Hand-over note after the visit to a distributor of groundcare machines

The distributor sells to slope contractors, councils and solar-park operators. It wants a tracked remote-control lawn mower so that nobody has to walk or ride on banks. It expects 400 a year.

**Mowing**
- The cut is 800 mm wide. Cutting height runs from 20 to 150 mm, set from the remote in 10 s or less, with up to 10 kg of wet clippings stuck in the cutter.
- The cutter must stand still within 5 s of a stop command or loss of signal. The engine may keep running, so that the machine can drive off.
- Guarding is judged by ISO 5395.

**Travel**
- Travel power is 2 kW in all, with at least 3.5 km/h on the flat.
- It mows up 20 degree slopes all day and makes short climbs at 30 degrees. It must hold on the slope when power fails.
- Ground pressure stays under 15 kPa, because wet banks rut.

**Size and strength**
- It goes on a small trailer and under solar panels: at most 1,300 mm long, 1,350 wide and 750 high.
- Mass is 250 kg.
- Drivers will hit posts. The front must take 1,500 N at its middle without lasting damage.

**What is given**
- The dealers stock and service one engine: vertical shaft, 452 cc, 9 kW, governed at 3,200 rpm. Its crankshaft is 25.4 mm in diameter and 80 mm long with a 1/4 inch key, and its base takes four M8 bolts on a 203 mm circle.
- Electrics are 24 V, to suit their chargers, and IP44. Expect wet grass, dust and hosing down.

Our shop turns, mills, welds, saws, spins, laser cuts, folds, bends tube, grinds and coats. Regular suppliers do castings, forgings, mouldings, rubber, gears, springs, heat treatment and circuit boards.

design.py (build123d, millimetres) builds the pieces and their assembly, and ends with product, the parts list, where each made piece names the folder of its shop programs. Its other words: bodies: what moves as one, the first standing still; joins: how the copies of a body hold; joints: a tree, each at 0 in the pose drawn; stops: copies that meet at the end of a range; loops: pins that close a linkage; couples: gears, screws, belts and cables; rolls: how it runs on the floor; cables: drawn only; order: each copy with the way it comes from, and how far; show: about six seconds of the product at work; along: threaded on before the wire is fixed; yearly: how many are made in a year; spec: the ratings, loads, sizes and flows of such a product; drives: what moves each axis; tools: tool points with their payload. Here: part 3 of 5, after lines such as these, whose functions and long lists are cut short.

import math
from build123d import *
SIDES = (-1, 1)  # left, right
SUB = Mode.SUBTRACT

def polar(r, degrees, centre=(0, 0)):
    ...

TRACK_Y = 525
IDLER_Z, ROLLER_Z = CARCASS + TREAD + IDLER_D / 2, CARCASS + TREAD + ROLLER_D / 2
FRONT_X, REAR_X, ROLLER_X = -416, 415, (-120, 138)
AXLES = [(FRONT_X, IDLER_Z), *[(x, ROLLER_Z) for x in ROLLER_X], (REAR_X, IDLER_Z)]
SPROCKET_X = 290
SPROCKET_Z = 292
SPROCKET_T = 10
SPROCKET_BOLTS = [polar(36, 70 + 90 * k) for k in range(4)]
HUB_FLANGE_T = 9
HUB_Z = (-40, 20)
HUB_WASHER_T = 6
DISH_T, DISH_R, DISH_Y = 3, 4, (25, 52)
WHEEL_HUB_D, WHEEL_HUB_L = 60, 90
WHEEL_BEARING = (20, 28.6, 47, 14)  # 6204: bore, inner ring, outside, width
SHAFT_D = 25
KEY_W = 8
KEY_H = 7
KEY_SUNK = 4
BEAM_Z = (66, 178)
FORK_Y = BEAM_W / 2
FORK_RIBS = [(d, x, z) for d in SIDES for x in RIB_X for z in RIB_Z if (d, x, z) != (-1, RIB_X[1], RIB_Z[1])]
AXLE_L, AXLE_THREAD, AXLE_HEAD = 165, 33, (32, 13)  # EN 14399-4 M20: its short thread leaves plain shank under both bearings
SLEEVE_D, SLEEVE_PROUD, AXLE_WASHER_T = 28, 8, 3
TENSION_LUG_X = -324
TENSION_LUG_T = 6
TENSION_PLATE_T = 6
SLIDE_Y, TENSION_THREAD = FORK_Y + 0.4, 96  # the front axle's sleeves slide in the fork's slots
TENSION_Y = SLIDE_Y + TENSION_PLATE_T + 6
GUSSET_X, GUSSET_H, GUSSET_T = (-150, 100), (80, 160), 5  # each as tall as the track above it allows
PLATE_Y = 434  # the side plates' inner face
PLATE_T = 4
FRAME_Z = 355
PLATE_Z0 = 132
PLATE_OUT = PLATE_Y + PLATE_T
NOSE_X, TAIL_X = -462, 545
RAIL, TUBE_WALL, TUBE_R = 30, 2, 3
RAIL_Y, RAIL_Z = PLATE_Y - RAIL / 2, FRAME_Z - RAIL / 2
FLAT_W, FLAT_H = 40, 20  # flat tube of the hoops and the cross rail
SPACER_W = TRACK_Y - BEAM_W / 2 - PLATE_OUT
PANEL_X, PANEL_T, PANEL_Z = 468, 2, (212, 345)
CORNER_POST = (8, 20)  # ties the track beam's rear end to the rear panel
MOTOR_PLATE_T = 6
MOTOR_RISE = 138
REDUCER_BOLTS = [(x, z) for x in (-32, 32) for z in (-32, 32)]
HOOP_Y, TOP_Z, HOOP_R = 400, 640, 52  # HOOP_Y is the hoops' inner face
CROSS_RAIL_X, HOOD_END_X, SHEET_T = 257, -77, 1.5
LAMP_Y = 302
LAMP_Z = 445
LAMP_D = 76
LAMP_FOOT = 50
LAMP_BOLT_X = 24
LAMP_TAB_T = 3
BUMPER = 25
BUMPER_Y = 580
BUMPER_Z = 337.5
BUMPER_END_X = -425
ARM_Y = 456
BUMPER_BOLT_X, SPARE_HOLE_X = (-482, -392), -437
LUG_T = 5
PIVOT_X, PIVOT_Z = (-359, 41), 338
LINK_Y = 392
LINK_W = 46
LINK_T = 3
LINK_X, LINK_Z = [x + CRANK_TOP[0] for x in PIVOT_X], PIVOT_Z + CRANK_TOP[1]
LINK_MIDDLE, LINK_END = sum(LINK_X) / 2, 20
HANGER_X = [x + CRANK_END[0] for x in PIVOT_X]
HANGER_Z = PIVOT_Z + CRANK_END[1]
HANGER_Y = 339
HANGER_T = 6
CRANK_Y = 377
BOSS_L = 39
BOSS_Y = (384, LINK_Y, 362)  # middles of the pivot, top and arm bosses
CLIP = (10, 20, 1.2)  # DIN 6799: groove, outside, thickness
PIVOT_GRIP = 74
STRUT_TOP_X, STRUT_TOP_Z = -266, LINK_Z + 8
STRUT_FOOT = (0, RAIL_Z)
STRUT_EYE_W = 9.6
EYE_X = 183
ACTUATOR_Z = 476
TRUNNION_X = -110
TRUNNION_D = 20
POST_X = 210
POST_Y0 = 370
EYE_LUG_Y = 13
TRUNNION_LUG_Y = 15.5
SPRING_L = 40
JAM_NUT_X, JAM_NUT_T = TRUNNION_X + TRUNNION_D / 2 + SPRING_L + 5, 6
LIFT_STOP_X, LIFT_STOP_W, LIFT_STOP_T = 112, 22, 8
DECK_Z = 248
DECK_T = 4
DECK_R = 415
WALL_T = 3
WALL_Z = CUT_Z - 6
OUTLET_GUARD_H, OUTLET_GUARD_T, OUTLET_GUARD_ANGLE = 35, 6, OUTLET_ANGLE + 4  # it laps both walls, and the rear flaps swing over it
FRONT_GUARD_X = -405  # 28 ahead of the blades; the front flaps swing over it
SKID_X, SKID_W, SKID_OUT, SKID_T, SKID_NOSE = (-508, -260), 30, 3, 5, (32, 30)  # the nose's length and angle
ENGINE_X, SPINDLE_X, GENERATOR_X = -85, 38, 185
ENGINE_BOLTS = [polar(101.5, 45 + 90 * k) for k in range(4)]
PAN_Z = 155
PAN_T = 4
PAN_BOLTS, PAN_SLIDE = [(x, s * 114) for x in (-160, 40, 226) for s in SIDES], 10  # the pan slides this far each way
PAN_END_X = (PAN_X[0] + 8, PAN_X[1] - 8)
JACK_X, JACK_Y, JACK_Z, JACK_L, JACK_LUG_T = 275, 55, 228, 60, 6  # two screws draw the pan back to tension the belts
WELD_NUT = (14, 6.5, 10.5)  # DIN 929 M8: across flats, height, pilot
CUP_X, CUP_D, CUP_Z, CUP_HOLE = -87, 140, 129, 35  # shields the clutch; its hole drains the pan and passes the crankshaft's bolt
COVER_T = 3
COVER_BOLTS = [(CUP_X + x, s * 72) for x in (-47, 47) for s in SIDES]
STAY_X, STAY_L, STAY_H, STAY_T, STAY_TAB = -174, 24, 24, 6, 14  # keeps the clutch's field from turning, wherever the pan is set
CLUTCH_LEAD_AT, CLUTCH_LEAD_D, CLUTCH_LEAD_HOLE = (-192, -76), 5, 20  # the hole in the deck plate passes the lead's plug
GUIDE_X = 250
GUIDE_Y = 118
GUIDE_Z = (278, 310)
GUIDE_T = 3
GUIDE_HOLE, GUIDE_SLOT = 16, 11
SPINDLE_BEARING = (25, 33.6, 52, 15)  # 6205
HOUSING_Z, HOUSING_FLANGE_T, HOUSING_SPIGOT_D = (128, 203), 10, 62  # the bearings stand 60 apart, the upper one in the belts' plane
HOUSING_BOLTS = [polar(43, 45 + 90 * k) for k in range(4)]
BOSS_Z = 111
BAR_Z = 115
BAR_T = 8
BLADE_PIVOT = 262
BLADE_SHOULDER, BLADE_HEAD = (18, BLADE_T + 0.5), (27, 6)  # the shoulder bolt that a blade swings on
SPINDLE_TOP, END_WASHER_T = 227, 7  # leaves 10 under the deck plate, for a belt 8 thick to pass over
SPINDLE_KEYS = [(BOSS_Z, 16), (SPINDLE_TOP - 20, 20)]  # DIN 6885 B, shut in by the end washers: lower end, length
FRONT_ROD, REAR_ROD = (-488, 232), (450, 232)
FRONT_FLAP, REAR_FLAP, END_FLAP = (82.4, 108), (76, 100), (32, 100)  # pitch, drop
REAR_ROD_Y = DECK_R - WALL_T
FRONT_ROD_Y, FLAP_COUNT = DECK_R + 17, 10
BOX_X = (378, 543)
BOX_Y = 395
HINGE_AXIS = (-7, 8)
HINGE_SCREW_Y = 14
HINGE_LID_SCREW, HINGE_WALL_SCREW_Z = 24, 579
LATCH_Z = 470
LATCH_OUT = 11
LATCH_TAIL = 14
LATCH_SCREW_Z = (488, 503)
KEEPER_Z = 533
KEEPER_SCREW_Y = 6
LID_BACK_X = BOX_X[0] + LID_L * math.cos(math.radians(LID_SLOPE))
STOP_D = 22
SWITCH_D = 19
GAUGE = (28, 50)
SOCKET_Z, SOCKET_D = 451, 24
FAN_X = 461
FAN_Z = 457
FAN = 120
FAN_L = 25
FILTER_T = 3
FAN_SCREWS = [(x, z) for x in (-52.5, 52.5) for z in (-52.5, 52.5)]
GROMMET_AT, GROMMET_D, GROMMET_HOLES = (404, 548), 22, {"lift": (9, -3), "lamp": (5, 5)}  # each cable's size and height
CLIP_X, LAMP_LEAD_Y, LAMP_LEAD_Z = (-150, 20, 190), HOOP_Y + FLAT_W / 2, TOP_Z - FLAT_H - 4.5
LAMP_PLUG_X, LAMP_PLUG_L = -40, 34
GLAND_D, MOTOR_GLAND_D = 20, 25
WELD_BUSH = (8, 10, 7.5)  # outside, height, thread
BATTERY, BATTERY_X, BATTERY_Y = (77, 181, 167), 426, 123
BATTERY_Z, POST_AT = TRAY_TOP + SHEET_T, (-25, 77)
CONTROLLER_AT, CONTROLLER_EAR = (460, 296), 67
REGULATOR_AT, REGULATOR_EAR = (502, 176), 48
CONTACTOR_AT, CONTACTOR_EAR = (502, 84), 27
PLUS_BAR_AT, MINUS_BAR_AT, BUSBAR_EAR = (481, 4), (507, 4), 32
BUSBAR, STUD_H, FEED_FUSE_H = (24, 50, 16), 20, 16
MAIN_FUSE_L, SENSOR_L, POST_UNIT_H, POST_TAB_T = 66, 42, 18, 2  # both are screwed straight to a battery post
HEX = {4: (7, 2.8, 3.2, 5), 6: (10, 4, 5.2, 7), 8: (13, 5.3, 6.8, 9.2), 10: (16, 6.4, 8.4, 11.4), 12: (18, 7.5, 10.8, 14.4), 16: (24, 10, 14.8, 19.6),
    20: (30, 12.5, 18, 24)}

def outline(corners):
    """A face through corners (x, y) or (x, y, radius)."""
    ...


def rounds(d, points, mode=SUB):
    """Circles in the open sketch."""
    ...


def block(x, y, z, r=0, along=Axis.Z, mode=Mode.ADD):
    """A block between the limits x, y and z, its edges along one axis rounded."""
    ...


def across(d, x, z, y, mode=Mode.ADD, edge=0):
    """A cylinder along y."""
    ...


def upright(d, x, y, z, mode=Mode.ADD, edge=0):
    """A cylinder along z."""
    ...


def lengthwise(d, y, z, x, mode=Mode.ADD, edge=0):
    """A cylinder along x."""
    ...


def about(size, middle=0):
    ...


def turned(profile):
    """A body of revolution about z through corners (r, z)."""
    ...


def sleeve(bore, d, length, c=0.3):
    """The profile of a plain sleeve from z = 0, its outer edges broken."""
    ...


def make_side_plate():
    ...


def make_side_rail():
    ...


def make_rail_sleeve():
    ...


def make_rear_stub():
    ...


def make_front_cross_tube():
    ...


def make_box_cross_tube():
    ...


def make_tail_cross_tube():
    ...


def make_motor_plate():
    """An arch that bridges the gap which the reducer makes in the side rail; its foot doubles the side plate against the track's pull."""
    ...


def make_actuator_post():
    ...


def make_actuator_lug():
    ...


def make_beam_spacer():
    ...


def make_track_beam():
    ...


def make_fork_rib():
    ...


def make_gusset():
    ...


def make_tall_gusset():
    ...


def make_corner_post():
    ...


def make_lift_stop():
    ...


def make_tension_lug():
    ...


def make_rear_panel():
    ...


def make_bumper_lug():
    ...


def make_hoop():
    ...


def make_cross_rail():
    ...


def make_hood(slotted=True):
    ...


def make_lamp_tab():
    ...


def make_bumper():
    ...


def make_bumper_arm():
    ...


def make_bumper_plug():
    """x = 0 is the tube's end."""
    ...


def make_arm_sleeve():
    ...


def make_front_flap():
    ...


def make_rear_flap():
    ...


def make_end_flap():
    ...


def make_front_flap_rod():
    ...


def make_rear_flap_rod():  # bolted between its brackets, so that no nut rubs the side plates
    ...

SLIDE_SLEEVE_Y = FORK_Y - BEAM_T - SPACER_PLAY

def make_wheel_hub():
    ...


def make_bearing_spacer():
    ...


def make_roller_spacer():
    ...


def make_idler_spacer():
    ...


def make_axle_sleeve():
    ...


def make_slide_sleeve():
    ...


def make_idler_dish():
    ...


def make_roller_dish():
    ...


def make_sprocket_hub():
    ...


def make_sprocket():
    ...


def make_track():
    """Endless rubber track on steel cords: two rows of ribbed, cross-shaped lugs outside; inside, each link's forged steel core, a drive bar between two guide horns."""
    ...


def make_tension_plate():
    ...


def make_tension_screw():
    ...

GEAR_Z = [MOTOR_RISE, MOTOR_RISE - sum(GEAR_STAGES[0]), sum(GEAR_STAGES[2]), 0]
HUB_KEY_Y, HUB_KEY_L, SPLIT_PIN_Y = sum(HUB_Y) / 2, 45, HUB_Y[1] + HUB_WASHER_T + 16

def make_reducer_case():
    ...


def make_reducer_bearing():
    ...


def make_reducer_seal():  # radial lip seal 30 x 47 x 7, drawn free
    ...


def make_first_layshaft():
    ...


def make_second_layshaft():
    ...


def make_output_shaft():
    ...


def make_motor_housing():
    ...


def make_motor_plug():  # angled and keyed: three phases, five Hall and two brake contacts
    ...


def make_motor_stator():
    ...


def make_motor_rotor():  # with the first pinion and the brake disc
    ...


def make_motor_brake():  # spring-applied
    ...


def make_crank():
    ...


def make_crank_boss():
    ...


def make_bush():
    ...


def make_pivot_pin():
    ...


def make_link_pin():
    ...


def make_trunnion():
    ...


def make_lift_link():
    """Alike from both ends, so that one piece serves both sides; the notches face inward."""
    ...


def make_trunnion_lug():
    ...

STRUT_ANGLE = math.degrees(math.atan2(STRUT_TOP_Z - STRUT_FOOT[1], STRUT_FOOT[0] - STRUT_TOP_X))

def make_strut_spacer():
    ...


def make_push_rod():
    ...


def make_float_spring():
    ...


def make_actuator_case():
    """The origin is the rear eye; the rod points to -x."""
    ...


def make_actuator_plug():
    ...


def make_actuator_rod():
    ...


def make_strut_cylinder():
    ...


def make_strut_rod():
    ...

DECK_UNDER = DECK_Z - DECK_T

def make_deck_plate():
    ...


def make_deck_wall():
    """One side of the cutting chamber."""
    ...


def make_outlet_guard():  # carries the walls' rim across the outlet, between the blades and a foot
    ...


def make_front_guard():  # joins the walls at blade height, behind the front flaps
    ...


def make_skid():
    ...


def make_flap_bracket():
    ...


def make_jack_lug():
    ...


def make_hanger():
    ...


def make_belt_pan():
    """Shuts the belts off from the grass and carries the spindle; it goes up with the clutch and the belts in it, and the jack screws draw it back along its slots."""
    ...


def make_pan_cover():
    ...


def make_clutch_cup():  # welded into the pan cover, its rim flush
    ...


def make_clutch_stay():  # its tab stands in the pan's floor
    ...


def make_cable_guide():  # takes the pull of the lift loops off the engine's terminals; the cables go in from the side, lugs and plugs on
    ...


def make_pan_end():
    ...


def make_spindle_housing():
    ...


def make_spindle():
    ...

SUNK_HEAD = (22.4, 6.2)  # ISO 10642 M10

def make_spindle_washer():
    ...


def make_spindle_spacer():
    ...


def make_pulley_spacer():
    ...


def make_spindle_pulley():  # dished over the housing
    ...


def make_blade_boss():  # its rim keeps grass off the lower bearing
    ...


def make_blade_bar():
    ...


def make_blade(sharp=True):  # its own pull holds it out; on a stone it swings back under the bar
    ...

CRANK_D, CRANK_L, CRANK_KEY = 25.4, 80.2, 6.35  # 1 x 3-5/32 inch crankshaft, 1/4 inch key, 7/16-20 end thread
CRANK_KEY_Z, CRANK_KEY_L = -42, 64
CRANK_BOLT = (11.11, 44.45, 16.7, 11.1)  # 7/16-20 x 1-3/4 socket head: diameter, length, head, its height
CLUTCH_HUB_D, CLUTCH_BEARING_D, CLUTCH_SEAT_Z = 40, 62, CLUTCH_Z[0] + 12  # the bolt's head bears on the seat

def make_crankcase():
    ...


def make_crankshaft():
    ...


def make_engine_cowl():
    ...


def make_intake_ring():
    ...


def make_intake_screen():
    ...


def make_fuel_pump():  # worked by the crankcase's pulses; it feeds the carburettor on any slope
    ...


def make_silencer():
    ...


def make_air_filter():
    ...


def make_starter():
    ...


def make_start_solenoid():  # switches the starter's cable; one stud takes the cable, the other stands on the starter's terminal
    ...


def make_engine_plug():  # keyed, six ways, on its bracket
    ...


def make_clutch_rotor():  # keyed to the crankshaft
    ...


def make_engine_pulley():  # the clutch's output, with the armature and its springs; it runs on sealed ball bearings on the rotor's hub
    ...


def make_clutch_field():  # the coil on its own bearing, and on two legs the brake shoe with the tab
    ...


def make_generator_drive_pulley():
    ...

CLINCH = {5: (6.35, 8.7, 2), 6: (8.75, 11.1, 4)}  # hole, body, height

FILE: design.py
def make_hinge_lid_leaf():
    with BuildPart() as p:
        x, z = -HINGE_AXIS[0], -HINGE_AXIS[1]
        block((x, x + 42), (-25, 25), (z, 0), 3)
        block((0, x + 1), (-12.8, 12.8), (-6, 0))
        across(12, 0, 0, (-12.8, 12.8))
        across(5.1, 0, 0, (-25, 25), SUB)
        for s in SIDES:
            upright(5, x + HINGE_LID_SCREW, s * HINGE_SCREW_Y, (z, z + 7.3), SUB)
    return p.part


LATCH_OPEN = math.degrees(math.asin(LATCH_OUT / math.hypot(LATCH_TAIL, 3)) - math.atan2(3, LATCH_TAIL))
KEEPER_OUT, KEEPER_T = LID_BACK_X - BOX_X[1], 3.5


def make_latch_base():
    """The origin is on the lever's pin."""
    with BuildPart() as p:
        block((-LATCH_OUT, -LATCH_OUT + 5), (-12, 12), (-5, 42), 3, Axis.X)
        for s in SIDES:
            block((-LATCH_OUT, 4), about(2, s * 11), (-4, 36), 3, Axis.Y)
        across(4, 0, 0, (-12, 12))
        for z in LATCH_SCREW_Z:
            lengthwise(4, 0, z - LATCH_Z, (-LATCH_OUT, -LATCH_OUT + 5), SUB)
    return p.part


def make_latch_lever():
    with BuildPart() as p:
        bar = KEEPER_Z + 7.8 - LATCH_Z
        block((-3, 3), (-9.8, 9.8), (-LATCH_TAIL, 44))
        with BuildLine(Plane.YZ) as bail:
            FilletPolyline((-8, 40), (-8, bar), (8, bar), (8, 40), radius=2.5)
        sweep(Pos(0, -8, 40) * Face(Wire.make_circle(1.5)), bail.wire())
        across(4.1, 0, 0, (-12, 12), SUB)
    return p.part


def make_latch_keeper():
    with BuildPart() as p:
        block((0, KEEPER_T), (-10, 10), (-7, 1), 3, Axis.X)
        block((0, 3), (-10, 10), (-7, 14), 3, Axis.X)
        with BuildSketch(Plane.XZ):  # the ramp draws the lid down on its seal
            seat = LATCH_OUT - KEEPER_OUT + 1
            add(outline([(0, 2), (seat, 2), (seat + 7, 0.5), (seat + 7, 1.5), (seat, 6), (0, 6)]))
        extrude(amount=5, both=True)
        for s in SIDES:
            lengthwise(3, s * KEEPER_SCREW_Y, -2, (0, KEEPER_T), SUB)
    return p.part


def make_stop_body():
    r = STOP_D / 2
    return turned([(0, -42), (r - 1, -42), (r - 1, -16), (r, -16), (r, 0), (30, 0), (30, 1.5), (15, 2.5), (15, 14), (6.1, 14), (6.1, -6), (0, -6)])


def make_stop_mushroom():
    return turned([(0, 0), (6, 0), (6, 19), (20, 19), (20, 27, 4), (10, 30.5, 15), (0, 31)])


def make_key_switch():
    return turned([(0, -28), (SWITCH_D / 2, -28), (SWITCH_D / 2, 0), (18, 0), (18, 12, 3), (6.05, 12), (6.05, 0), (0, 0)])


def make_switch_key():
    with BuildPart() as p:
        upright(12, 0, 0, (0, 13))
        block((-9, 9), (-2, 2), (12.5, 32), 5, Axis.Y)
    return p.part


def make_battery_gauge():
    with BuildPart() as p:
        block(about(GAUGE[0] + 8), about(GAUGE[1] + 8), (0, 9), 2)
        block(about(GAUGE[0]), about(GAUGE[1]), (-18, 0))
        block(about(GAUGE[0] - 6), about(GAUGE[1] - 10), (8, 9), mode=SUB)
        block(about(GAUGE[0] + 1.6), about(10), (-SHEET_T - 3, -SHEET_T))  # spring clips
    return p.part

def make_charging_socket():
    with BuildPart() as p:
        block((0, 11), (-19, 19), (-14, 14), 6, Axis.X)
        block((0, 13), (-9, 9), (-19, 19), 3, Axis.X)  # cap with its hinge and thumb tab
        lengthwise(SOCKET_D, 0, 0, (-24, 0))
    return p.part


def make_ring_nut(d):
    with BuildPart() as p:
        with BuildSketch():
            RegularPolygon(d / 2 + 3.5, 6, major_radius=False)
            Circle(d / 2, mode=SUB)
        extrude(amount=5)
    return p.part


def gland(d, bore):
    with BuildPart() as p:
        add(make_ring_nut(d))
        add(turned([(bore / 2, -8), (d / 2, -8), (d / 2, 7), (d / 2 + 2, 7), (d / 2 + 2, 20), (d / 2 - 1, 25), (bore / 2, 25)]))
    return p.part


def make_gland():
    return gland(GLAND_D, 13)


def make_motor_gland():
    return gland(MOTOR_GLAND_D, 18)


def make_lamp_plug():
    """A mated pair of keyed two-way plugs; the origin is on the cable."""
    with BuildPart() as p:
        block((-LAMP_PLUG_L / 2, 4), (-7, 7), (-11, 4.5), 1.5, Axis.X)
        block((4, LAMP_PLUG_L / 2), (-6, 6), (-9, 3.5), 1.5, Axis.X)
        block((-4, 10), (-2, 2), (-13, -9))  # catch
    return p.part


def grommet(d, t, lip, holes):
    """For a hole d in a wall t thick, along y; holes: the size and height of each cable."""
    with BuildPart() as p:
        across(d + 2 * lip, 0, 0, about(t + 4))
        across(2 * d, 0, 0, about(t), SUB)
        across(d, 0, 0, about(t))
        for size, z in holes:
            across(size, 0, z, about(t + 4), SUB)
    return p.part


def make_grommet():
    return grommet(GROMMET_D, SHEET_T, 2.5, GROMMET_HOLES.values())


def make_guide_grommet():
    return grommet(GUIDE_HOLE, GUIDE_T, 1.5, [(10, 0)])


def make_deck_grommet():
    return grommet(CLUTCH_LEAD_HOLE, DECK_T, 1.5, [(CLUTCH_LEAD_D, 0)])


def make_cable_clip():
    """The origin is on the cable."""
    with BuildPart() as p:
        block((-9, 9), (-9, 9), (2.5, 4.5), 2)
        block((-4, 4), (-4, 4), (-4, 2.5))
        lengthwise(5, 0, 0, (-4, 4), SUB)
    return p.part


def make_filter_frame():
    with BuildPart() as p:
        with BuildSketch():
            RectangleRounded(FAN, FAN, 6)
            Circle(FAN / 2 - 2, mode=SUB)
            rounds(4.4, FAN_SCREWS)
        extrude(amount=-FILTER_T)
    return p.part


def make_filter_mat():
    with BuildPart() as p:
        upright(FAN - 4, 0, 0, (-FILTER_T, 0))
    return p.part


def make_fan_frame():
    """It blows towards its struts, at -z."""
    with BuildPart() as p:
        with BuildSketch():
            RectangleRounded(FAN, FAN, 6)
            Circle(FAN / 2 - 2, mode=SUB)
            rounds(4.4, FAN_SCREWS)
        extrude(amount=-FAN_L)
        with BuildSketch(Plane.XY.offset(-FAN_L)):
            Circle(21)
            Rectangle(FAN - 2, 5)
            Rectangle(5, FAN - 2)
        extrude(amount=3)
        upright(8, 0, 0, (-FAN_L, -6))
    return p.part


def make_fan_impeller():
    with BuildPart() as p:
        upright(42, 0, 0, (-FAN_L + 3.3, -2))
        with PolarLocations(37, 7), Locations(Pos(0, 0, -12) * Rot(30, 0, 0)):
            Box(36, 26, 1.5)
        upright(8.1, 0, 0, (-FAN_L, -5.7), SUB)
    return p.part


def make_fan_guard():
    with BuildPart() as p:
        with BuildSketch():
            for r in (57, 49, 41, 33, 25, 17):
                Circle(r)
                Circle(r - 1.6, mode=SUB)
            Circle(10)
            with PolarLocations(40, 4, 45):
                Rectangle(66, 1.6)
            rounds(8, FAN_SCREWS, Mode.ADD)
            rounds(4.5, FAN_SCREWS)
        extrude(amount=1.6)
    return p.part


def make_lamp_body():
    """x = 0 is the hood's outer face."""
    with BuildPart() as p:
        add(Rot(0, 90, 0) * turned([(LAMP_D / 2 - 4, -3), (LAMP_D / 2, -3), (LAMP_D / 2, 22, 10), (22, 46, 10), (0, 46), (0, 8), (LAMP_D / 2 - 4, 8)]))
        block(about(22, LAMP_BOLT_X), (-11, 11), (-LAMP_FOOT, -20), 4)
        upright(8, LAMP_BOLT_X, 0, (-LAMP_FOOT, -LAMP_FOOT + 16), SUB)
    return p.part


def make_lamp_reflector():
    with BuildPart() as p:
        lengthwise(LAMP_D - 8, 0, 0, (1, 8))
        for y, z in [(0, 0), *[polar(22, 45 * k) for k in range(8)]]:  # a cup for each LED
            add(Solid.make_cone(7.5, 3, 5, Plane((1, y, z), z_dir=(1, 0, 0))), mode=SUB)
    return p.part


def make_lamp_lens():
    with BuildPart() as p:
        lengthwise(LAMP_D - 8, 0, 0, (-4, 0))
    return p.part


def make_battery():
    with BuildPart() as p:
        block(about(BATTERY[0]), about(BATTERY[1]), (0, BATTERY[2]), 2, None)
        for s in SIDES:
            block((-BATTERY[0] / 2, -12), about(26, s * (BATTERY[1] / 2 - 13)), (BATTERY[2] - 14, BATTERY[2]), mode=SUB)
            upright(12, POST_AT[0], s * POST_AT[1], (BATTERY[2] - 14, BATTERY[2]))
            upright(5, POST_AT[0], s * POST_AT[1], (BATTERY[2] - 11, BATTERY[2]), SUB)
    return p.part


def post_unit(length):
    """An insulated body that lies on a battery, with a tab for the post at the origin and a stud for the cable."""
    with BuildPart() as p:
        block((-6, 6), (-6, 12), (0, POST_TAB_T), 3)
        block((-10, 10), (9, length), (0, POST_UNIT_H), 3)
        upright(5, 0, length - 10, (POST_UNIT_H, POST_UNIT_H + 9))
        upright(5.5, 0, 0, (0, POST_TAB_T), SUB)
    return p.part


def make_main_fuse():  # for a MIDI fuse: 41 x 12, its M5 holes 30 apart
    return post_unit(MAIN_FUSE_L)


def make_battery_sensor():
    return post_unit(SENSOR_L)


def finned_unit(size, ear, fins):
    """A potted unit with fins on top, and a terminal strip and a mounting ear at each end of y."""
    with BuildPart() as p:
        block(about(size[0]), about(size[1]), (0, size[2] - 10), 3)
        for k in range(fins):
            block(about(2, (k - (fins - 1) / 2) * 8), about(size[1] - 30), (size[2] - 10, size[2]))
        block((-12, 12), about(2 * ear + 14), (0, 3), 4)
        for s in SIDES:
            block(about(size[0] - 14), about(12, s * (size[1] / 2 - 7)), (size[2] - 10, size[2] - 4), 1)
            upright(5.5, 0, s * ear, (0, 3), SUB)
    return p.part


def make_motor_controller():
    return finned_unit((92, 118, 55), CONTROLLER_EAR, 11)


def make_regulator():
    return finned_unit((62, 80, 50), REGULATOR_EAR, 7)


def studded_unit(size, ear):
    """A moulded body with two terminal studs and a mounting ear at each end of y."""
    with BuildPart() as p:
        block(about(size[0]), about(size[1]), (0, size[2]), 6)
        block((-9, 9), about(2 * ear + 14), (0, 3), 4)
        for s in SIDES:
            upright(8, 0, s * (size[1] / 2 - 9), (size[2], size[2] + STUD_H))
            upright(5.5, 0, s * ear, (0, 3), SUB)
    return p.part


def make_contactor():
    return studded_unit((44, 40, 62), CONTACTOR_EAR)


def make_plus_busbar():  # the blade fuse between its studs guards the board's feed
    with BuildPart() as p:
        add(studded_unit(BUSBAR, BUSBAR_EAR))
        block((-11, 11), (-4, 4), (BUSBAR[2], BUSBAR[2] + FEED_FUSE_H), 1)
    return p.part


def make_busbar():
    return studded_unit(BUSBAR, BUSBAR_EAR)


def make_receiver():
    with BuildPart() as p:
        block((0, 15), (-23, 23), (-13, 13), 2, Axis.X)
        lengthwise(6.35, 0, 0, (-10, 0))
    return p.part


def make_aerial():
    with BuildPart() as p:
        lengthwise(10, 0, 0, (-50, 0))
        fillet(p.edges().group_by(Axis.X)[0], 3)
        lengthwise(6.35, 0, 0, (-10, 0), SUB)
    return p.part


# ================================================================ Standard parts
def hexagon(af, height):
    with BuildPart() as p:
        with BuildSketch():
            RegularPolygon(af / 2, 6, major_radius=False)
        extrude(amount=height)
        c = 0.062 * af
        add(turned([(0, 0), (af / 2, 0), (0.58 * af, c), (0.58 * af, height - c), (af / 2, height), (0, height)]), mode=Mode.INTERSECT)
    return p.part


def make_bolt(d, length, af=None, head=None):
    with BuildPart() as p:
        add(hexagon(af or HEX[d][0], head or HEX[d][1]))
        add(turned([(0, -length), (d / 2 - 0.6, -length), (d / 2, 0.6 - length), (d / 2, 0), (0, 0)]))
    return p.part


def make_crankshaft_bolt():
    """ASME B18.3, 7/16-20; its head lies sunk in the clutch's hub."""
    with BuildPart() as p:
        d, length, head, height = CRANK_BOLT
        add(turned([(0, -length), (d / 2 - 0.6, -length), (d / 2, 0.6 - length), (d / 2, 0), (head / 2, 0), (head / 2, height), (0, height)]))
        with BuildSketch(Plane.XY.offset(height)):
            RegularPolygon(9.53 / 2, 6, major_radius=False)
        extrude(amount=-6, mode=SUB)
    return p.part


def make_coach_bolt():
    """ISO 8678 M8 x 25; its square neck runs in the deck's slot."""
    with BuildPart() as p:
        add(turned([(0, -25), (3.4, -25), (4, -24.4), (4, 0), (10, 0), (10, 1), (6, 3.8), (0, 4.6)]))
        block(about(8.5), about(8.5), (-3, 0))
    return p.part


def make_blade_bolt():
    """M12; z = 0 is the shoulder's end, which bears on the bar."""
    with BuildPart() as p:
        d, length = BLADE_SHOULDER
        add(Pos(0, 0, length) * hexagon(*BLADE_HEAD))
        add(turned([(0, -25), (5.4, -25), (6, -24.4), (6, 0), (d / 2, 0), (d / 2, length), (0, length)]))
    return p.part


def make_sunk_screw():
    """ISO 10642 M10 x 25."""
    with BuildPart() as p:
        add(turned([(0, -25), (4.4, -25), (5, -24.4), (5, -SUNK_HEAD[1]), (SUNK_HEAD[0] / 2, 0), (0, 0)]))
        with BuildSketch():
            RegularPolygon(3, 6, major_radius=False)
        extrude(amount=-4, mode=SUB)
    return p.part


def make_weld_nut():
    with BuildPart() as p:
        af, height, pilot = WELD_NUT
        add(hexagon(af, height))
        upright(pilot - 0.1, 0, 0, (-0.9, 0))
        upright(8, 0, 0, (-0.9, height), SUB)
    return p.part


def make_thin_nut():
    with BuildPart() as p:
        add(hexagon(HEX[12][0], JAM_NUT_T))
        upright(12, 0, 0, (0, JAM_NUT_T), SUB)
    return p.part


def make_nut(d, lock=True):
    with BuildPart() as p:
        af, _, height, collar = HEX[d]
        add(hexagon(af, height))
        if lock:
            add(turned([(0, height), (0.47 * af, height), (0.4 * af, collar), (0, collar)]))
        upright(d, 0, 0, (0, collar), SUB)
    return p.part


def make_castle_nut():
    with BuildPart() as p:
        add(hexagon(24, 13))
        upright(22, 0, 0, (13, 19))
        upright(16, 0, 0, (0, 19), SUB)
        with PolarLocations(0, 3, 0, 180), Locations((0, 0, 16)):
            Box(24, 4.5, 6, mode=SUB)
    return p.part


def make_split_pin():
    with BuildPart() as p:
        lengthwise(3.9, 0, 0, (-12, 13))
        upright(7.4, 15, 0, (-1, 1))
        block((-13.5, -11.5), (-7, 7), (-1.9, 1.9))  # the legs, spread
    return p.part


def make_pan_screw(d, length):
    head, height = {3: (5.6, 2.4), 4: (8, 3.1), 5: (9.5, 3.7)}[d]
    with BuildPart() as p:
        add(turned([(0, -length), (0.38 * d, -length), (d / 2, 0.12 * d - length), (d / 2, 0), (head / 2, 0), (head / 2, 0.45 * height), (0.3 * head, height),
                (0, height)]))
        with PolarLocations(0, 2, 0, 180), Locations((0, 0, height)):
            Box(0.45 * head, 0.2 * d, height, mode=SUB)
    return p.part


def make_ring(bore, d, height):
    return turned([(bore / 2, 0), (d / 2, 0), (d / 2, height), (bore / 2, height)])


def make_inner_ring(bearing):
    return make_ring(bearing[0], bearing[1], bearing[3])


def make_outer_ring(bearing):
    return turned(sleeve(bearing[1] + 0.1, bearing[2], bearing[3]))


def make_clip():
    with BuildPart() as p:
        add(make_ring(*CLIP))
        block((0, CLIP[1]), about(0.8 * CLIP[0]), (0, CLIP[2]), mode=SUB)
    return p.part


def make_clinch_nut(d):
    hole, body, height = CLINCH[d]
    return turned([(d / 2, -0.9), (hole / 2, -0.9), (hole / 2, 0), (body / 2, 0), (body / 2, height), (d / 2, height)])


def make_clinch_stud():
    return turned([(0, 0), (3, 0), (3, 39.4), (2.4, 40), (0, 40)])


def make_weld_bush():
    """Stud welded, so that the box's floor needs no hole."""
    d, h, deep = WELD_BUSH
    return turned([(0, 0), (d / 2 + 0.75, 0), (d / 2 + 0.75, 1), (d / 2, 1), (d / 2, h), (2.5, h), (2.5, h - deep), (0, h - deep)])


def make_key(w, h, length):
    """A parallel key along z, its back on x = 0."""
    with BuildPart() as p:
        with BuildSketch(Plane.YZ):
            SlotOverall(length, w, rotation=90)
        extrude(amount=h)
    return p.part


def make_square_key(length):
    """DIN 6885 B, from z = 0 up, its back on x = 0."""
    with BuildPart() as p:
        block((0, KEY_H), about(KEY_W), (0, length))
    return p.part


# ================================================================ Placing
DOWN, TO_REAR, TO_FRONT = Rot(180, 0, 0), Rot(0, 90, 0), Rot(0, -90, 0)


def copies(piece, places):
    return [at * piece for at in places]


def pair(x, y, z):
    """Left, then right."""
    return [Pos(x, s * y, z) for s in SIDES]


def facing(s, x, y, z):
    """On side s, turned so that the piece's +y points outward."""
    return Pos(x, s * y, z) * Rot(0, 0, 90 - 90 * s)


def both(x, y, z):
    return [facing(s, x, y, z) for s in SIDES]


def outward(s, x, y, z, way=1):
    """On side s, the piece's z pointing outward, or inward if way is -1."""
    return Pos(x, s * y, z) * Rot(-90 * s * way, 0, 0)


def hanging(piece, rod, places, turn=0):
    """Flaps on their rod, each leaning so that its weight is under the rod."""
    centre = piece.center()
    return [Pos(rod[0], y, rod[1]) * Rot(0, 0, turn) * Rot(0, math.degrees(math.atan2(centre.X, -centre.Z)), 0) * piece for y in places]


def sprocket_place(s, y):
    """The hub's place, clocked alike on both sides."""
    return outward(s, SPROCKET_X, y, SPROCKET_Z) * Rot(0, 0, (s + 1) / 2 * (90 - 2 * SPROCKET_CLOCK))


SPROCKET_CLOCK = 70
IDLERS, ROLLERS = [AXLES[0], AXLES[3]], AXLES[1:3]
CRANK_PINS = [(PIVOT_Z, PIVOT_X), (LINK_Z, LINK_X), (HANGER_Z, HANGER_X)]
BOSSES = [(s, xs[k], y, z) for s in SIDES for k in (0, 1) for (z, xs), y in zip(CRANK_PINS, BOSS_Y)]
LINK_PINS = [(s, x, y, z, way) for s in SIDES for (z, xs), y, way in zip(CRANK_PINS[1:], (LINK_Y + LINK_W / 2, HANGER_Y - HANGER_T / 2), (1, -1)) for x in xs]
PIVOT_PINS = [(s, x, PLATE_OUT, PIVOT_Z) for s in SIDES for x in PIVOT_X]
SPRING_X = (TRUNNION_X - TRUNNION_D / 2 - 2.5 - SPRING_L, TRUNNION_X + TRUNNION_D / 2 + 2.5)
FLAP_Y = {name: [(k - (FLAP_COUNT - 1) / 2) * size[0] for k in range(FLAP_COUNT)] for name, size in (("front", FRONT_FLAP), ("rear", REAR_FLAP))}
FLAP_Y["end"] = [s * (FLAP_COUNT * REAR_FLAP[0] + END_FLAP[0]) / 2 for s in SIDES]
ENGINE, SPINDLE, GENERATOR = Pos(ENGINE_X, 0, DECK_Z), Pos(SPINDLE_X, 0, 0), Pos(GENERATOR_X, 0, DECK_Z)
CUTTER = SPINDLE * Rot(0, 0, 90)
BATTERY_POSTS = [(BATTERY_X + POST_AT[0], s * BATTERY_Y + d * POST_AT[1]) for s in SIDES for d in SIDES]  # the two in the middle are plus and minus
BATTERY_TOP = BATTERY_Z + BATTERY[2]
WALL_IN = BOX_Y - SHEET_T
FAN_Y = WALL_IN - FILTER_T
FANS = [outward(-1, FAN_X, FAN_Y, FAN_Z), outward(1, FAN_X, FAN_Y - FAN_L, FAN_Z, -1)]  # the left one blows in, the right one out
GUIDE_GROMMETS = [(-GUIDE_Y, GUIDE_Z[0]), *[(s * GUIDE_Y, GUIDE_Z[1]) for s in SIDES]]
MOTOR_Z = SPROCKET_Z + MOTOR_RISE

if __name__ == "__main__":
    assembly = Compound(children=[
        # Chassis
        *copies(make_side_plate(), pair(0, PLATE_Y + PLATE_T / 2, 0)),  # Side plate
        *copies(make_side_rail(), pair(0, RAIL_Y, RAIL_Z)),  # Side rail
        *copies(make_rail_sleeve(), [outward(s, STRUT_FOOT[0], PLATE_Y - RAIL, STRUT_FOOT[1]) for s in SIDES]),  # Rail sleeve
        *copies(make_rear_stub(), pair(0, RAIL_Y, RAIL_Z)),  # Rear stub
        Pos(NOSE_X + SHEET_T + RAIL / 2, 0, RAIL_Z) * make_front_cross_tube(),  # Front cross tube-1
        Pos(PANEL_X - RAIL / 2, 0, RAIL_Z) * make_box_cross_tube(),  # Box cross tube-1
        Pos(TAIL_X - RAIL / 2, 0, RAIL_Z) * make_tail_cross_tube(),  # Tail cross tube-1
        *copies(make_motor_plate(), pair(0, PLATE_OUT + MOTOR_PLATE_T / 2, 0)),  # Motor plate
        *copies(make_actuator_post(), pair(POST_X, (PLATE_OUT + POST_Y0) / 2, ACTUATOR_Z)),  # Actuator post
        *copies(make_actuator_lug(), [Pos(EYE_X, s * (LINK_Y + d * EYE_LUG_Y), ACTUATOR_Z) for s in SIDES for d in SIDES]),  # Actuator lug
        *copies(make_beam_spacer(), pair(0, PLATE_OUT + SPACER_W / 2, PLATE_Z0 + FLAT_W / 2)),  # Beam spacer
        *copies(make_track_beam(), pair(0, TRACK_Y, 0)),  # Track beam
        *copies(make_fork_rib(), [facing(s * d, x, d * TRACK_Y + FORK_Y, z) for s in SIDES for d, x, z in FORK_RIBS]),  # Fork rib
        *copies(make_gusset(), both(GUSSET_X[0], PLATE_OUT, BEAM_Z[1])),  # Gusset
        *copies(make_tall_gusset(), both(GUSSET_X[1], PLATE_OUT, BEAM_Z[1])),  # Tall gusset
        *copies(make_corner_post(), pair(PANEL_X + PANEL_T, PLATE_Y - CORNER_POST[1] / 2, 0)),  # Corner post
        *copies(make_lift_stop(), pair(LIFT_STOP_X, RAIL_Y, FRAME_Z)),  # Lift stop
        *copies(make_tension_lug(), [facing(s * d, TENSION_LUG_X, d * TRACK_Y + TENSION_Y, IDLER_Z) for s in SIDES for d in SIDES]),  # Tension lug
        Pos(0, 0, 0) * make_rear_panel(),  # Rear panel-1
        *copies(make_bumper_lug(), [Pos(0, s * ARM_Y, BUMPER_Z - BUMPER / 2 - LUG_T / 2) * Rot(90 - 90 * s, 0, 0) for s in SIDES]),  # Bumper lug
        # Cage, hood, lamps and bumper
        *copies(make_hoop(), pair(0, HOOP_Y + FLAT_W / 2, 0)),  # Hoop
        Pos(CROSS_RAIL_X, 0, TOP_Z - FLAT_H / 2) * make_cross_rail(),  # Cross rail-1
        Pos(0, 0, 0) * make_hood(),  # Hood-1
        *copies(make_lamp_tab(), pair(NOSE_X, LAMP_Y, LAMP_Z - LAMP_FOOT - LAMP_TAB_T)),  # Lamp tab
        *copies(make_lamp_body(), pair(NOSE_X, LAMP_Y, LAMP_Z)),  # Lamp body
        *copies(make_lamp_reflector(), pair(NOSE_X, LAMP_Y, LAMP_Z)),  # Lamp reflector
        *copies(make_lamp_lens(), pair(NOSE_X, LAMP_Y, LAMP_Z)),  # Lamp lens
        *copies(make_bolt(8, 16), [at * DOWN for at in pair(NOSE_X + LAMP_BOLT_X, LAMP_Y, LAMP_Z - LAMP_FOOT - LAMP_TAB_T)]),  # Lamp bolt
        *copies(make_cable_clip(), [Pos(x, s * LAMP_LEAD_Y, LAMP_LEAD_Z) for s in SIDES for x in CLIP_X]),  # Cable clip
        *copies(make_lamp_plug(), pair(LAMP_PLUG_X, LAMP_LEAD_Y, LAMP_LEAD_Z)),  # Lamp plug
        Pos(0, 0, BUMPER_Z) * make_bumper(),  # Bumper-1
        *copies(make_bumper_plug(), pair(BUMPER_END_X, BUMPER_Y, BUMPER_Z)),  # Bumper plug
        *copies(make_bumper_arm(), pair(0, ARM_Y, BUMPER_Z)),  # Bumper arm
        *copies(make_arm_sleeve(), [Pos(x, s * ARM_Y, BUMPER_Z - BUMPER / 2) for s in SIDES for x in BUMPER_BOLT_X]),  # Arm sleeve
        *copies(make_ring(10.5, 20, 2), [Pos(x, s * ARM_Y, BUMPER_Z + BUMPER / 2) for s in SIDES for x in BUMPER_BOLT_X]),  # Bumper washer
        *copies(make_bolt(10, 45), [Pos(x, s * ARM_Y, BUMPER_Z + BUMPER / 2 + 2) for s in SIDES for x in BUMPER_BOLT_X]),  # Bumper bolt
        *copies(make_nut(10), [Pos(x, s * ARM_Y, BUMPER_Z - BUMPER / 2 - LUG_T) * DOWN for s in SIDES for x in BUMPER_BOLT_X]),  # Bumper nut
        # Wheels, front to rear on each side
        *copies(make_wheel_hub(), [outward(s, x, TRACK_Y, z) for s in SIDES for x, z in AXLES]),  # Wheel hub
        *copies(make_idler_dish(), [outward(s, x, TRACK_Y + d * (DISH_Y[0] + DISH_T), z, d) for s in SIDES for x, z in IDLERS for d in SIDES]),  # Idler dish
        *copies(make_roller_dish(), [outward(s, x, TRACK_Y + d * (DISH_Y[0] + DISH_T), z, d) for s in SIDES for x, z in ROLLERS for d in SIDES]),  # Roller dish
        *copies(make_outer_ring(WHEEL_BEARING), [outward(s, x, TRACK_Y + d * WHEEL_HUB_L / 2, z, -d) for s in SIDES for x, z in AXLES for d in SIDES]),  # Wheel bearing outer
        *copies(make_inner_ring(WHEEL_BEARING), [outward(s, x, TRACK_Y + d * WHEEL_HUB_L / 2, z, -d) for s in SIDES for x, z in AXLES for d in SIDES]),  # Wheel bearing inner
        *copies(make_bearing_spacer(), [outward(s, x, TRACK_Y - WHEEL_HUB_L / 2 + WHEEL_BEARING[3], z) for s in SIDES for x, z in AXLES]),  # Bearing spacer
        *copies(make_idler_spacer(), [outward(s, FRONT_X, TRACK_Y + d * WHEEL_HUB_L / 2, IDLER_Z, d) for s in SIDES for d in SIDES]),  # Idler spacer
        *copies(make_slide_sleeve(), [outward(s, FRONT_X, TRACK_Y + d * SLIDE_SLEEVE_Y, IDLER_Z, d) for s in SIDES for d in SIDES]),  # Slide sleeve
        *copies(make_roller_spacer(), [outward(s, x, TRACK_Y - WHEEL_HUB_L / 2, z, -1) for s in SIDES for x, z in AXLES[1:]]),  # Roller spacer
        *copies(make_axle_sleeve(), [outward(s, x, TRACK_Y + WHEEL_HUB_L / 2, z) for s in SIDES for x, z in AXLES[1:]]),  # Axle sleeve
        *copies(make_bolt(20, AXLE_L, *AXLE_HEAD), [outward(s, FRONT_X, TRACK_Y + SLIDE_Y + TENSION_PLATE_T, IDLER_Z) for s in SIDES]),  # Front axle bolt
        *copies(make_bolt(20, AXLE_L, *AXLE_HEAD), [outward(s, x, TRACK_Y + FORK_Y + SLEEVE_PROUD, z) for s in SIDES for x, z in ROLLERS]),  # Roller axle bolt
        *copies(make_bolt(20, AXLE_L, *AXLE_HEAD), [outward(s, REAR_X, TRACK_Y + FORK_Y + SLEEVE_PROUD, IDLER_Z) for s in SIDES]),  # Rear axle bolt
        *copies(make_ring(21, 37, AXLE_WASHER_T), [outward(s, x, TRACK_Y - FORK_Y, z, -1) for s in SIDES for x, z in AXLES[1:]]),  # Axle washer
        *copies(make_nut(20), [outward(s, x, TRACK_Y - y, z, -1) for s in SIDES
            for (x, z), y in zip(AXLES, (SLIDE_Y + TENSION_PLATE_T, *[FORK_Y + AXLE_WASHER_T] * 3))]),  # Axle nut
        *copies(make_tension_plate(), [Pos(FRONT_X, s * (TRACK_Y + d * (SLIDE_Y + TENSION_PLATE_T / 2)), IDLER_Z) for s in SIDES for d in SIDES]),  # Tension plate
        *copies(make_tension_screw(), [Pos(FRONT_X, s * (TRACK_Y + d * TENSION_Y), IDLER_Z) for s in SIDES for d in SIDES]),  # Tension screw
        *copies(make_nut(12, lock=False),
            [Pos(TENSION_LUG_X + e * (TENSION_LUG_T / 2 + 0.04), s * (TRACK_Y + d * TENSION_Y), IDLER_Z) * Rot(0, 90 * e, 0) for s in SIDES for d in SIDES
                for e in SIDES]),  # Tension nut
        *copies(make_track(), pair(0, TRACK_Y, 0)),  # Track
        # Track drives
        *copies(make_reducer_case(), both(SPROCKET_X, PLATE_Y, SPROCKET_Z)),  # Reducer case
        *copies(make_reducer_bearing(), [outward(s, SPROCKET_X, PLATE_Y + y, SPROCKET_Z) for s in SIDES for y in (-12, 25)]),  # Reducer bearing
        *copies(make_reducer_seal(), [outward(s, SPROCKET_X, PLATE_Y + 38, SPROCKET_Z) for s in SIDES]),  # Reducer seal
        *copies(make_first_layshaft(), both(SPROCKET_X, PLATE_Y, SPROCKET_Z + GEAR_Z[1])),  # First layshaft
        *copies(make_second_layshaft(), both(SPROCKET_X, PLATE_Y, SPROCKET_Z + GEAR_Z[2])),  # Second layshaft
        *copies(make_output_shaft(), [sprocket_place(s, PLATE_Y) * Rot(90, 0, 0) for s in SIDES]),  # Output shaft
        *copies(make_motor_housing(), both(SPROCKET_X, PLATE_Y, MOTOR_Z)),  # Motor housing
        *copies(make_motor_plug(), both(SPROCKET_X, PLATE_Y, MOTOR_Z)),  # Motor plug
        *copies(make_motor_stator(), both(SPROCKET_X, PLATE_Y, MOTOR_Z)),  # Motor stator
        *copies(make_motor_rotor(), both(SPROCKET_X, PLATE_Y, MOTOR_Z)),  # Motor rotor
        *copies(make_motor_brake(), both(SPROCKET_X, PLATE_Y, MOTOR_Z)),  # Motor brake
        *copies(make_bolt(10, 20), [outward(s, SPROCKET_X + x, PLATE_OUT + MOTOR_PLATE_T, SPROCKET_Z + z) for s in SIDES for x, z in REDUCER_BOLTS]),  # Reducer bolt
        *copies(make_key(KEY_W, KEY_H, HUB_KEY_L), [sprocket_place(s, PLATE_Y + HUB_KEY_Y) * Pos(SHAFT_D / 2 - KEY_SUNK, 0, 0) for s in SIDES]),  # Hub key
        *copies(make_sprocket_hub(), [sprocket_place(s, TRACK_Y) for s in SIDES]),  # Sprocket hub
        *copies(make_sprocket(), pair(SPROCKET_X, TRACK_Y, SPROCKET_Z)),  # Sprocket
        *copies(make_bolt(10, 35), [outward(s, SPROCKET_X + x, TRACK_Y + SPROCKET_T / 2 + HUB_FLANGE_T, SPROCKET_Z + z) for s in SIDES
            for x, z in SPROCKET_BOLTS]),  # Sprocket bolt
        *copies(make_nut(10), [outward(s, SPROCKET_X + x, TRACK_Y - SPROCKET_T / 2, SPROCKET_Z + z, -1) for s in SIDES for x, z in SPROCKET_BOLTS]),  # Sprocket nut
        *copies(make_ring(17, 40, HUB_WASHER_T), [sprocket_place(s, TRACK_Y + HUB_Z[1]) for s in SIDES]),  # Hub washer
        *copies(make_castle_nut(), [sprocket_place(s, TRACK_Y + HUB_Z[1] + HUB_WASHER_T) for s in SIDES]),  # Castle nut
        *copies(make_split_pin(), [sprocket_place(s, PLATE_Y + SPLIT_PIN_Y) for s in SIDES]),  # Split pin
        # Lift
        *copies(make_crank(), [Pos(x, s * CRANK_Y, PIVOT_Z) for s in SIDES for x in PIVOT_X]),  # Crank
        *copies(make_crank_boss(), [outward(*at) for at in BOSSES]),  # Crank boss
        *copies(make_bush(), [outward(s, x, y + d * BOSS_L / 2, z, -d) for s, x, y, z in BOSSES for d in SIDES]),  # Bush
        *copies(make_pivot_pin(), [outward(*at) for at in PIVOT_PINS]),  # Pivot pin
        *copies(make_clip(), [outward(s, x, y - PIVOT_GRIP - 0.25, z, -1) for s, x, y, z in PIVOT_PINS]),  # Pivot clip
        *copies(make_link_pin(), [outward(*at) for at in LINK_PINS]),  # Link pin
        *copies(make_clip(), [outward(s, x, y - way * (LINK_W + 0.25), z, -way) for s, x, y, z, way in LINK_PINS]),  # Link clip
        *copies(make_lift_link(), both(LINK_MIDDLE, LINK_Y, LINK_Z)),  # Lift link
        *copies(make_trunnion_lug(), [Pos(TRUNNION_X, s * (LINK_Y + d * TRUNNION_LUG_Y), ACTUATOR_Z) for s in SIDES for d in SIDES]),  # Trunnion lug
        *copies(make_trunnion(), [outward(s, TRUNNION_X, LINK_Y, ACTUATOR_Z) for s in SIDES]),  # Trunnion
        *copies(make_actuator_case(), pair(EYE_X, LINK_Y, ACTUATOR_Z)),  # Actuator case
        *copies(make_actuator_plug(), pair(EYE_X, LINK_Y, ACTUATOR_Z)),  # Actuator plug
        *copies(make_actuator_rod(), pair(EYE_X, LINK_Y, ACTUATOR_Z)),  # Actuator rod

        *copies(make_bolt(10, 45), [outward(s, EYE_X, LINK_Y - EYE_LUG_Y - LUG_T / 2, ACTUATOR_Z, -1) for s in SIDES]),  # Actuator bolt
        *copies(make_nut(10), [outward(s, EYE_X, LINK_Y + EYE_LUG_Y + LUG_T / 2, ACTUATOR_Z) for s in SIDES]),  # Actuator nut
        *copies(make_push_rod(), pair(0, LINK_Y, ACTUATOR_Z)),  # Push rod
        *copies(make_float_spring(), [Pos(x, s * LINK_Y, ACTUATOR_Z) * TO_REAR for s in SIDES for x in SPRING_X]),  # Float spring
        *copies(make_ring(13, 24, 2.5), [Pos(x + d, s * LINK_Y, ACTUATOR_Z) * TO_REAR for s in SIDES for x in SPRING_X for d in (-2.5, SPRING_L)]),  # Spring washer
        *copies(make_nut(12), [at * TO_FRONT for at in pair(SPRING_X[0] - 2.5, LINK_Y, ACTUATOR_Z)]),  # Push rod nut
        *copies(make_thin_nut(), [at * TO_REAR for at in pair(JAM_NUT_X, LINK_Y, ACTUATOR_Z)]),  # Jam nut
        *copies(make_strut_cylinder(), [at * Rot(0, STRUT_ANGLE, 0) for at in pair(STRUT_FOOT[0], LINK_Y, STRUT_FOOT[1])]),  # Strut cylinder
        *copies(make_strut_rod(), [at * Rot(0, STRUT_ANGLE, 0) for at in pair(STRUT_TOP_X, LINK_Y, STRUT_TOP_Z)]),  # Strut rod
        *copies(make_strut_spacer(), [outward(s, STRUT_TOP_X, LINK_Y + d * (LINK_W / 2 - LINK_T), STRUT_TOP_Z, -d) for s in SIDES for d in SIDES]),  # Strut spacer
        *copies(make_bolt(8, 60), [outward(s, STRUT_TOP_X, LINK_Y + LINK_W / 2, STRUT_TOP_Z) for s in SIDES]),  # Strut bolt
        *copies(make_bolt(8, 65), [outward(s, STRUT_FOOT[0], PLATE_OUT, STRUT_FOOT[1]) for s in SIDES]),  # Strut foot bolt
        *copies(make_nut(8), [outward(s, x, y, z, -1) for s in SIDES
            for x, y, z in ((STRUT_TOP_X, LINK_Y - LINK_W / 2, STRUT_TOP_Z), (STRUT_FOOT[0], LINK_Y - STRUT_EYE_W / 2 - 0.2, STRUT_FOOT[1]))]),  # Strut nut
        *copies(make_nut(8, lock=False), [outward(s, STRUT_FOOT[0], PLATE_Y - RAIL, STRUT_FOOT[1], -1) for s in SIDES]),  # Strut stud nut
        # Deck
        Pos(0, 0, 0) * make_deck_plate(),  # Deck plate-1
        *copies(make_deck_wall(), [Pos(0, 0, (WALL_Z + DECK_UNDER) / 2) * Rot(90 - 90 * s, 0, 0) for s in SIDES]),  # Deck wall
        Pos(SPINDLE_X, 0, WALL_Z + OUTLET_GUARD_H / 2) * make_outlet_guard(),  # Outlet guard-1
        Pos(FRONT_GUARD_X, 0, WALL_Z + RAIL / 2) * make_front_guard(),  # Front guard-1
        *copies(make_skid(), pair(0, DECK_R + SKID_OUT - SKID_W / 2, 0)),  # Skid
        *copies(make_flap_bracket(), pair(0, REAR_ROD_Y + WALL_T / 2, 0)),  # Flap bracket
        *copies(make_hanger(), [Pos(x, s * HANGER_Y, HANGER_Z) for s in SIDES for x in HANGER_X]),  # Hanger
        Pos(0, 0, 0) * make_belt_pan(),  # Belt pan-1
        *copies(make_pan_end(), [Pos(x, 0, 0) for x in PAN_END_X]),  # Pan end
        Pos(JACK_X, 0, 0) * make_jack_lug(),  # Jack lug-1
        *copies(make_weld_nut(), [at * TO_FRONT for at in pair(PAN_END_X[1] - PAN_T / 2, JACK_Y, JACK_Z)]),  # Jack nut
        *copies(make_bolt(8, JACK_L), [at * TO_REAR for at in pair(JACK_X + JACK_LUG_T / 2, JACK_Y, JACK_Z)]),  # Jack screw
        *copies(make_ring(8.4, 16, 1.6), [Pos(x, y, DECK_UNDER - PAN_T) * DOWN for x, y in PAN_BOLTS]),  # Pan washer
        *copies(make_bolt(8, 20), [Pos(x, y, DECK_UNDER - PAN_T - 1.6) * DOWN for x, y in PAN_BOLTS]),  # Pan bolt
        *copies(make_weld_nut(), [Pos(x, y, DECK_Z) for x, y in PAN_BOLTS]),  # Pan nut
        *copies(make_clinch_nut(6), [Pos(x, y, PAN_Z + PAN_T) for x, y in COVER_BOLTS]),  # Cover nut
        Pos(0, 0, PAN_Z - COVER_T) * make_pan_cover(),  # Pan cover-1
        Pos(CUP_X, 0, CUP_Z + DISH_T) * make_clutch_cup(),  # Clutch cup-1
        Pos(STAY_X, 0, PAN_Z + PAN_T) * make_clutch_stay(),  # Clutch stay-1
        *copies(make_bolt(6, 12), [Pos(x, y, PAN_Z - COVER_T) * DOWN for x, y in COVER_BOLTS]),  # Cover bolt
        *copies(make_cable_guide(), pair(GUIDE_X, GUIDE_Y, 0)),  # Cable guide
        *copies(make_guide_grommet(), [Pos(GUIDE_X, y, z) * Rot(0, 0, 90) for y, z in GUIDE_GROMMETS]),  # Guide grommet
        *hanging(make_front_flap(), FRONT_ROD, FLAP_Y["front"], 180),  # Front flap
        *hanging(make_rear_flap(), REAR_ROD, FLAP_Y["rear"]),  # Rear flap
        *hanging(make_end_flap(), REAR_ROD, FLAP_Y["end"]),  # End flap
        Pos(FRONT_ROD[0], 0, FRONT_ROD[1]) * make_front_flap_rod(),  # Front flap rod-1
        Pos(REAR_ROD[0], 0, REAR_ROD[1]) * make_rear_flap_rod(),  # Rear flap rod-1
        *copies(make_nut(12), [outward(s, FRONT_ROD[0], DECK_R, FRONT_ROD[1]) for s in SIDES]),  # Flap rod nut
        *copies(make_bolt(8, 16), [outward(s, REAR_ROD[0], DECK_R, REAR_ROD[1]) for s in SIDES]),  # Flap rod bolt
        # Cutter
        SPINDLE * make_spindle_housing(),  # Spindle housing-1
        *copies(make_bolt(8, 16), [SPINDLE * Pos(x, y, PAN_Z + PAN_T) for x, y in HOUSING_BOLTS]),  # Housing bolt
        *copies(make_outer_ring(SPINDLE_BEARING), [SPINDLE * Pos(0, 0, z) for z in (HOUSING_Z[0], HOUSING_Z[1] - SPINDLE_BEARING[3])]),  # Spindle bearing outer
        *copies(make_inner_ring(SPINDLE_BEARING), [SPINDLE * Pos(0, 0, z) for z in (HOUSING_Z[0], HOUSING_Z[1] - SPINDLE_BEARING[3])]),  # Spindle bearing inner
        CUTTER * make_spindle(),  # Spindle-1
        CUTTER * Pos(0, 0, HOUSING_Z[0] + SPINDLE_BEARING[3]) * make_spindle_spacer(),  # Spindle spacer-1
        CUTTER * Pos(0, 0, HOUSING_Z[1]) * make_pulley_spacer(),  # Pulley spacer-1
        CUTTER * Pos(SHAFT_D / 2 - KEY_SUNK, 0, SPINDLE_KEYS[0][0]) * make_square_key(SPINDLE_KEYS[0][1]),  # Blade key-1
        CUTTER * Pos(SHAFT_D / 2 - KEY_SUNK, 0, SPINDLE_KEYS[1][0]) * make_square_key(SPINDLE_KEYS[1][1]),  # Spindle key-1
        CUTTER * make_blade_boss(),  # Blade boss-1
        CUTTER * make_blade_bar(),  # Blade bar-1
        *copies(make_blade(), [CUTTER * Rot(0, 0, turn) for turn in (180, 0)]),  # Blade
        *copies(make_blade_bolt(), [at * DOWN for at in pair(SPINDLE_X, BLADE_PIVOT, BAR_Z)]),  # Blade bolt
        *copies(make_nut(12), pair(SPINDLE_X, BLADE_PIVOT, BAR_Z + BAR_T)),  # Blade nut
        CUTTER * make_spindle_pulley(),  # Spindle pulley-1
        *copies(make_spindle_washer(), [SPINDLE * Pos(0, 0, BOSS_Z) * DOWN, SPINDLE * Pos(0, 0, SPINDLE_TOP)]),  # Spindle washer
        *copies(make_sunk_screw(), [SPINDLE * Pos(0, 0, BOSS_Z - END_WASHER_T) * DOWN, SPINDLE * Pos(0, 0, SPINDLE_TOP + END_WASHER_T)]),  # Spindle bolt
        # Engine, clutch, generator and tank
        ENGINE * make_crankcase(),  # Crankcase-1
        ENGINE * make_crankshaft(),  # Crankshaft-1
        ENGINE * make_engine_cowl(),  # Engine cowl-1
        ENGINE * make_intake_ring(),  # Intake ring-1
        ENGINE * make_intake_screen(),  # Intake screen-1
        ENGINE * make_silencer(),  # Silencer-1
        ENGINE * make_air_filter(),  # Air filter-1
        ENGINE * make_fuel_pump(),  # Fuel pump-1
        ENGINE * make_starter(),  # Starter-1
        ENGINE * make_start_solenoid(),  # Start solenoid-1
        ENGINE * make_engine_plug(),  # Engine plug-1
        *copies(make_bolt(8, 20), [Pos(ENGINE_X + x, y, DECK_UNDER) * DOWN for x, y in ENGINE_BOLTS]),  # Engine bolt
        ENGINE * Pos(CRANK_D / 2 - CRANK_KEY / 2, 0, CRANK_KEY_Z) * make_key(CRANK_KEY, CRANK_KEY, CRANK_KEY_L),  # Crankshaft key-1
        Pos(ENGINE_X, 0, 0) * make_generator_drive_pulley(),  # Generator drive pulley-1
        Pos(ENGINE_X, 0, 0) * make_engine_pulley(),  # Engine pulley-1
        Pos(ENGINE_X, 0, 0) * make_clutch_rotor(),  # Clutch rotor-1
        Pos(ENGINE_X, 0, 0) * make_clutch_field(),  # Clutch field-1
        Pos(ENGINE_X, 0, CLUTCH_SEAT_Z) * DOWN * make_crankshaft_bolt(),  # Crankshaft bolt-1
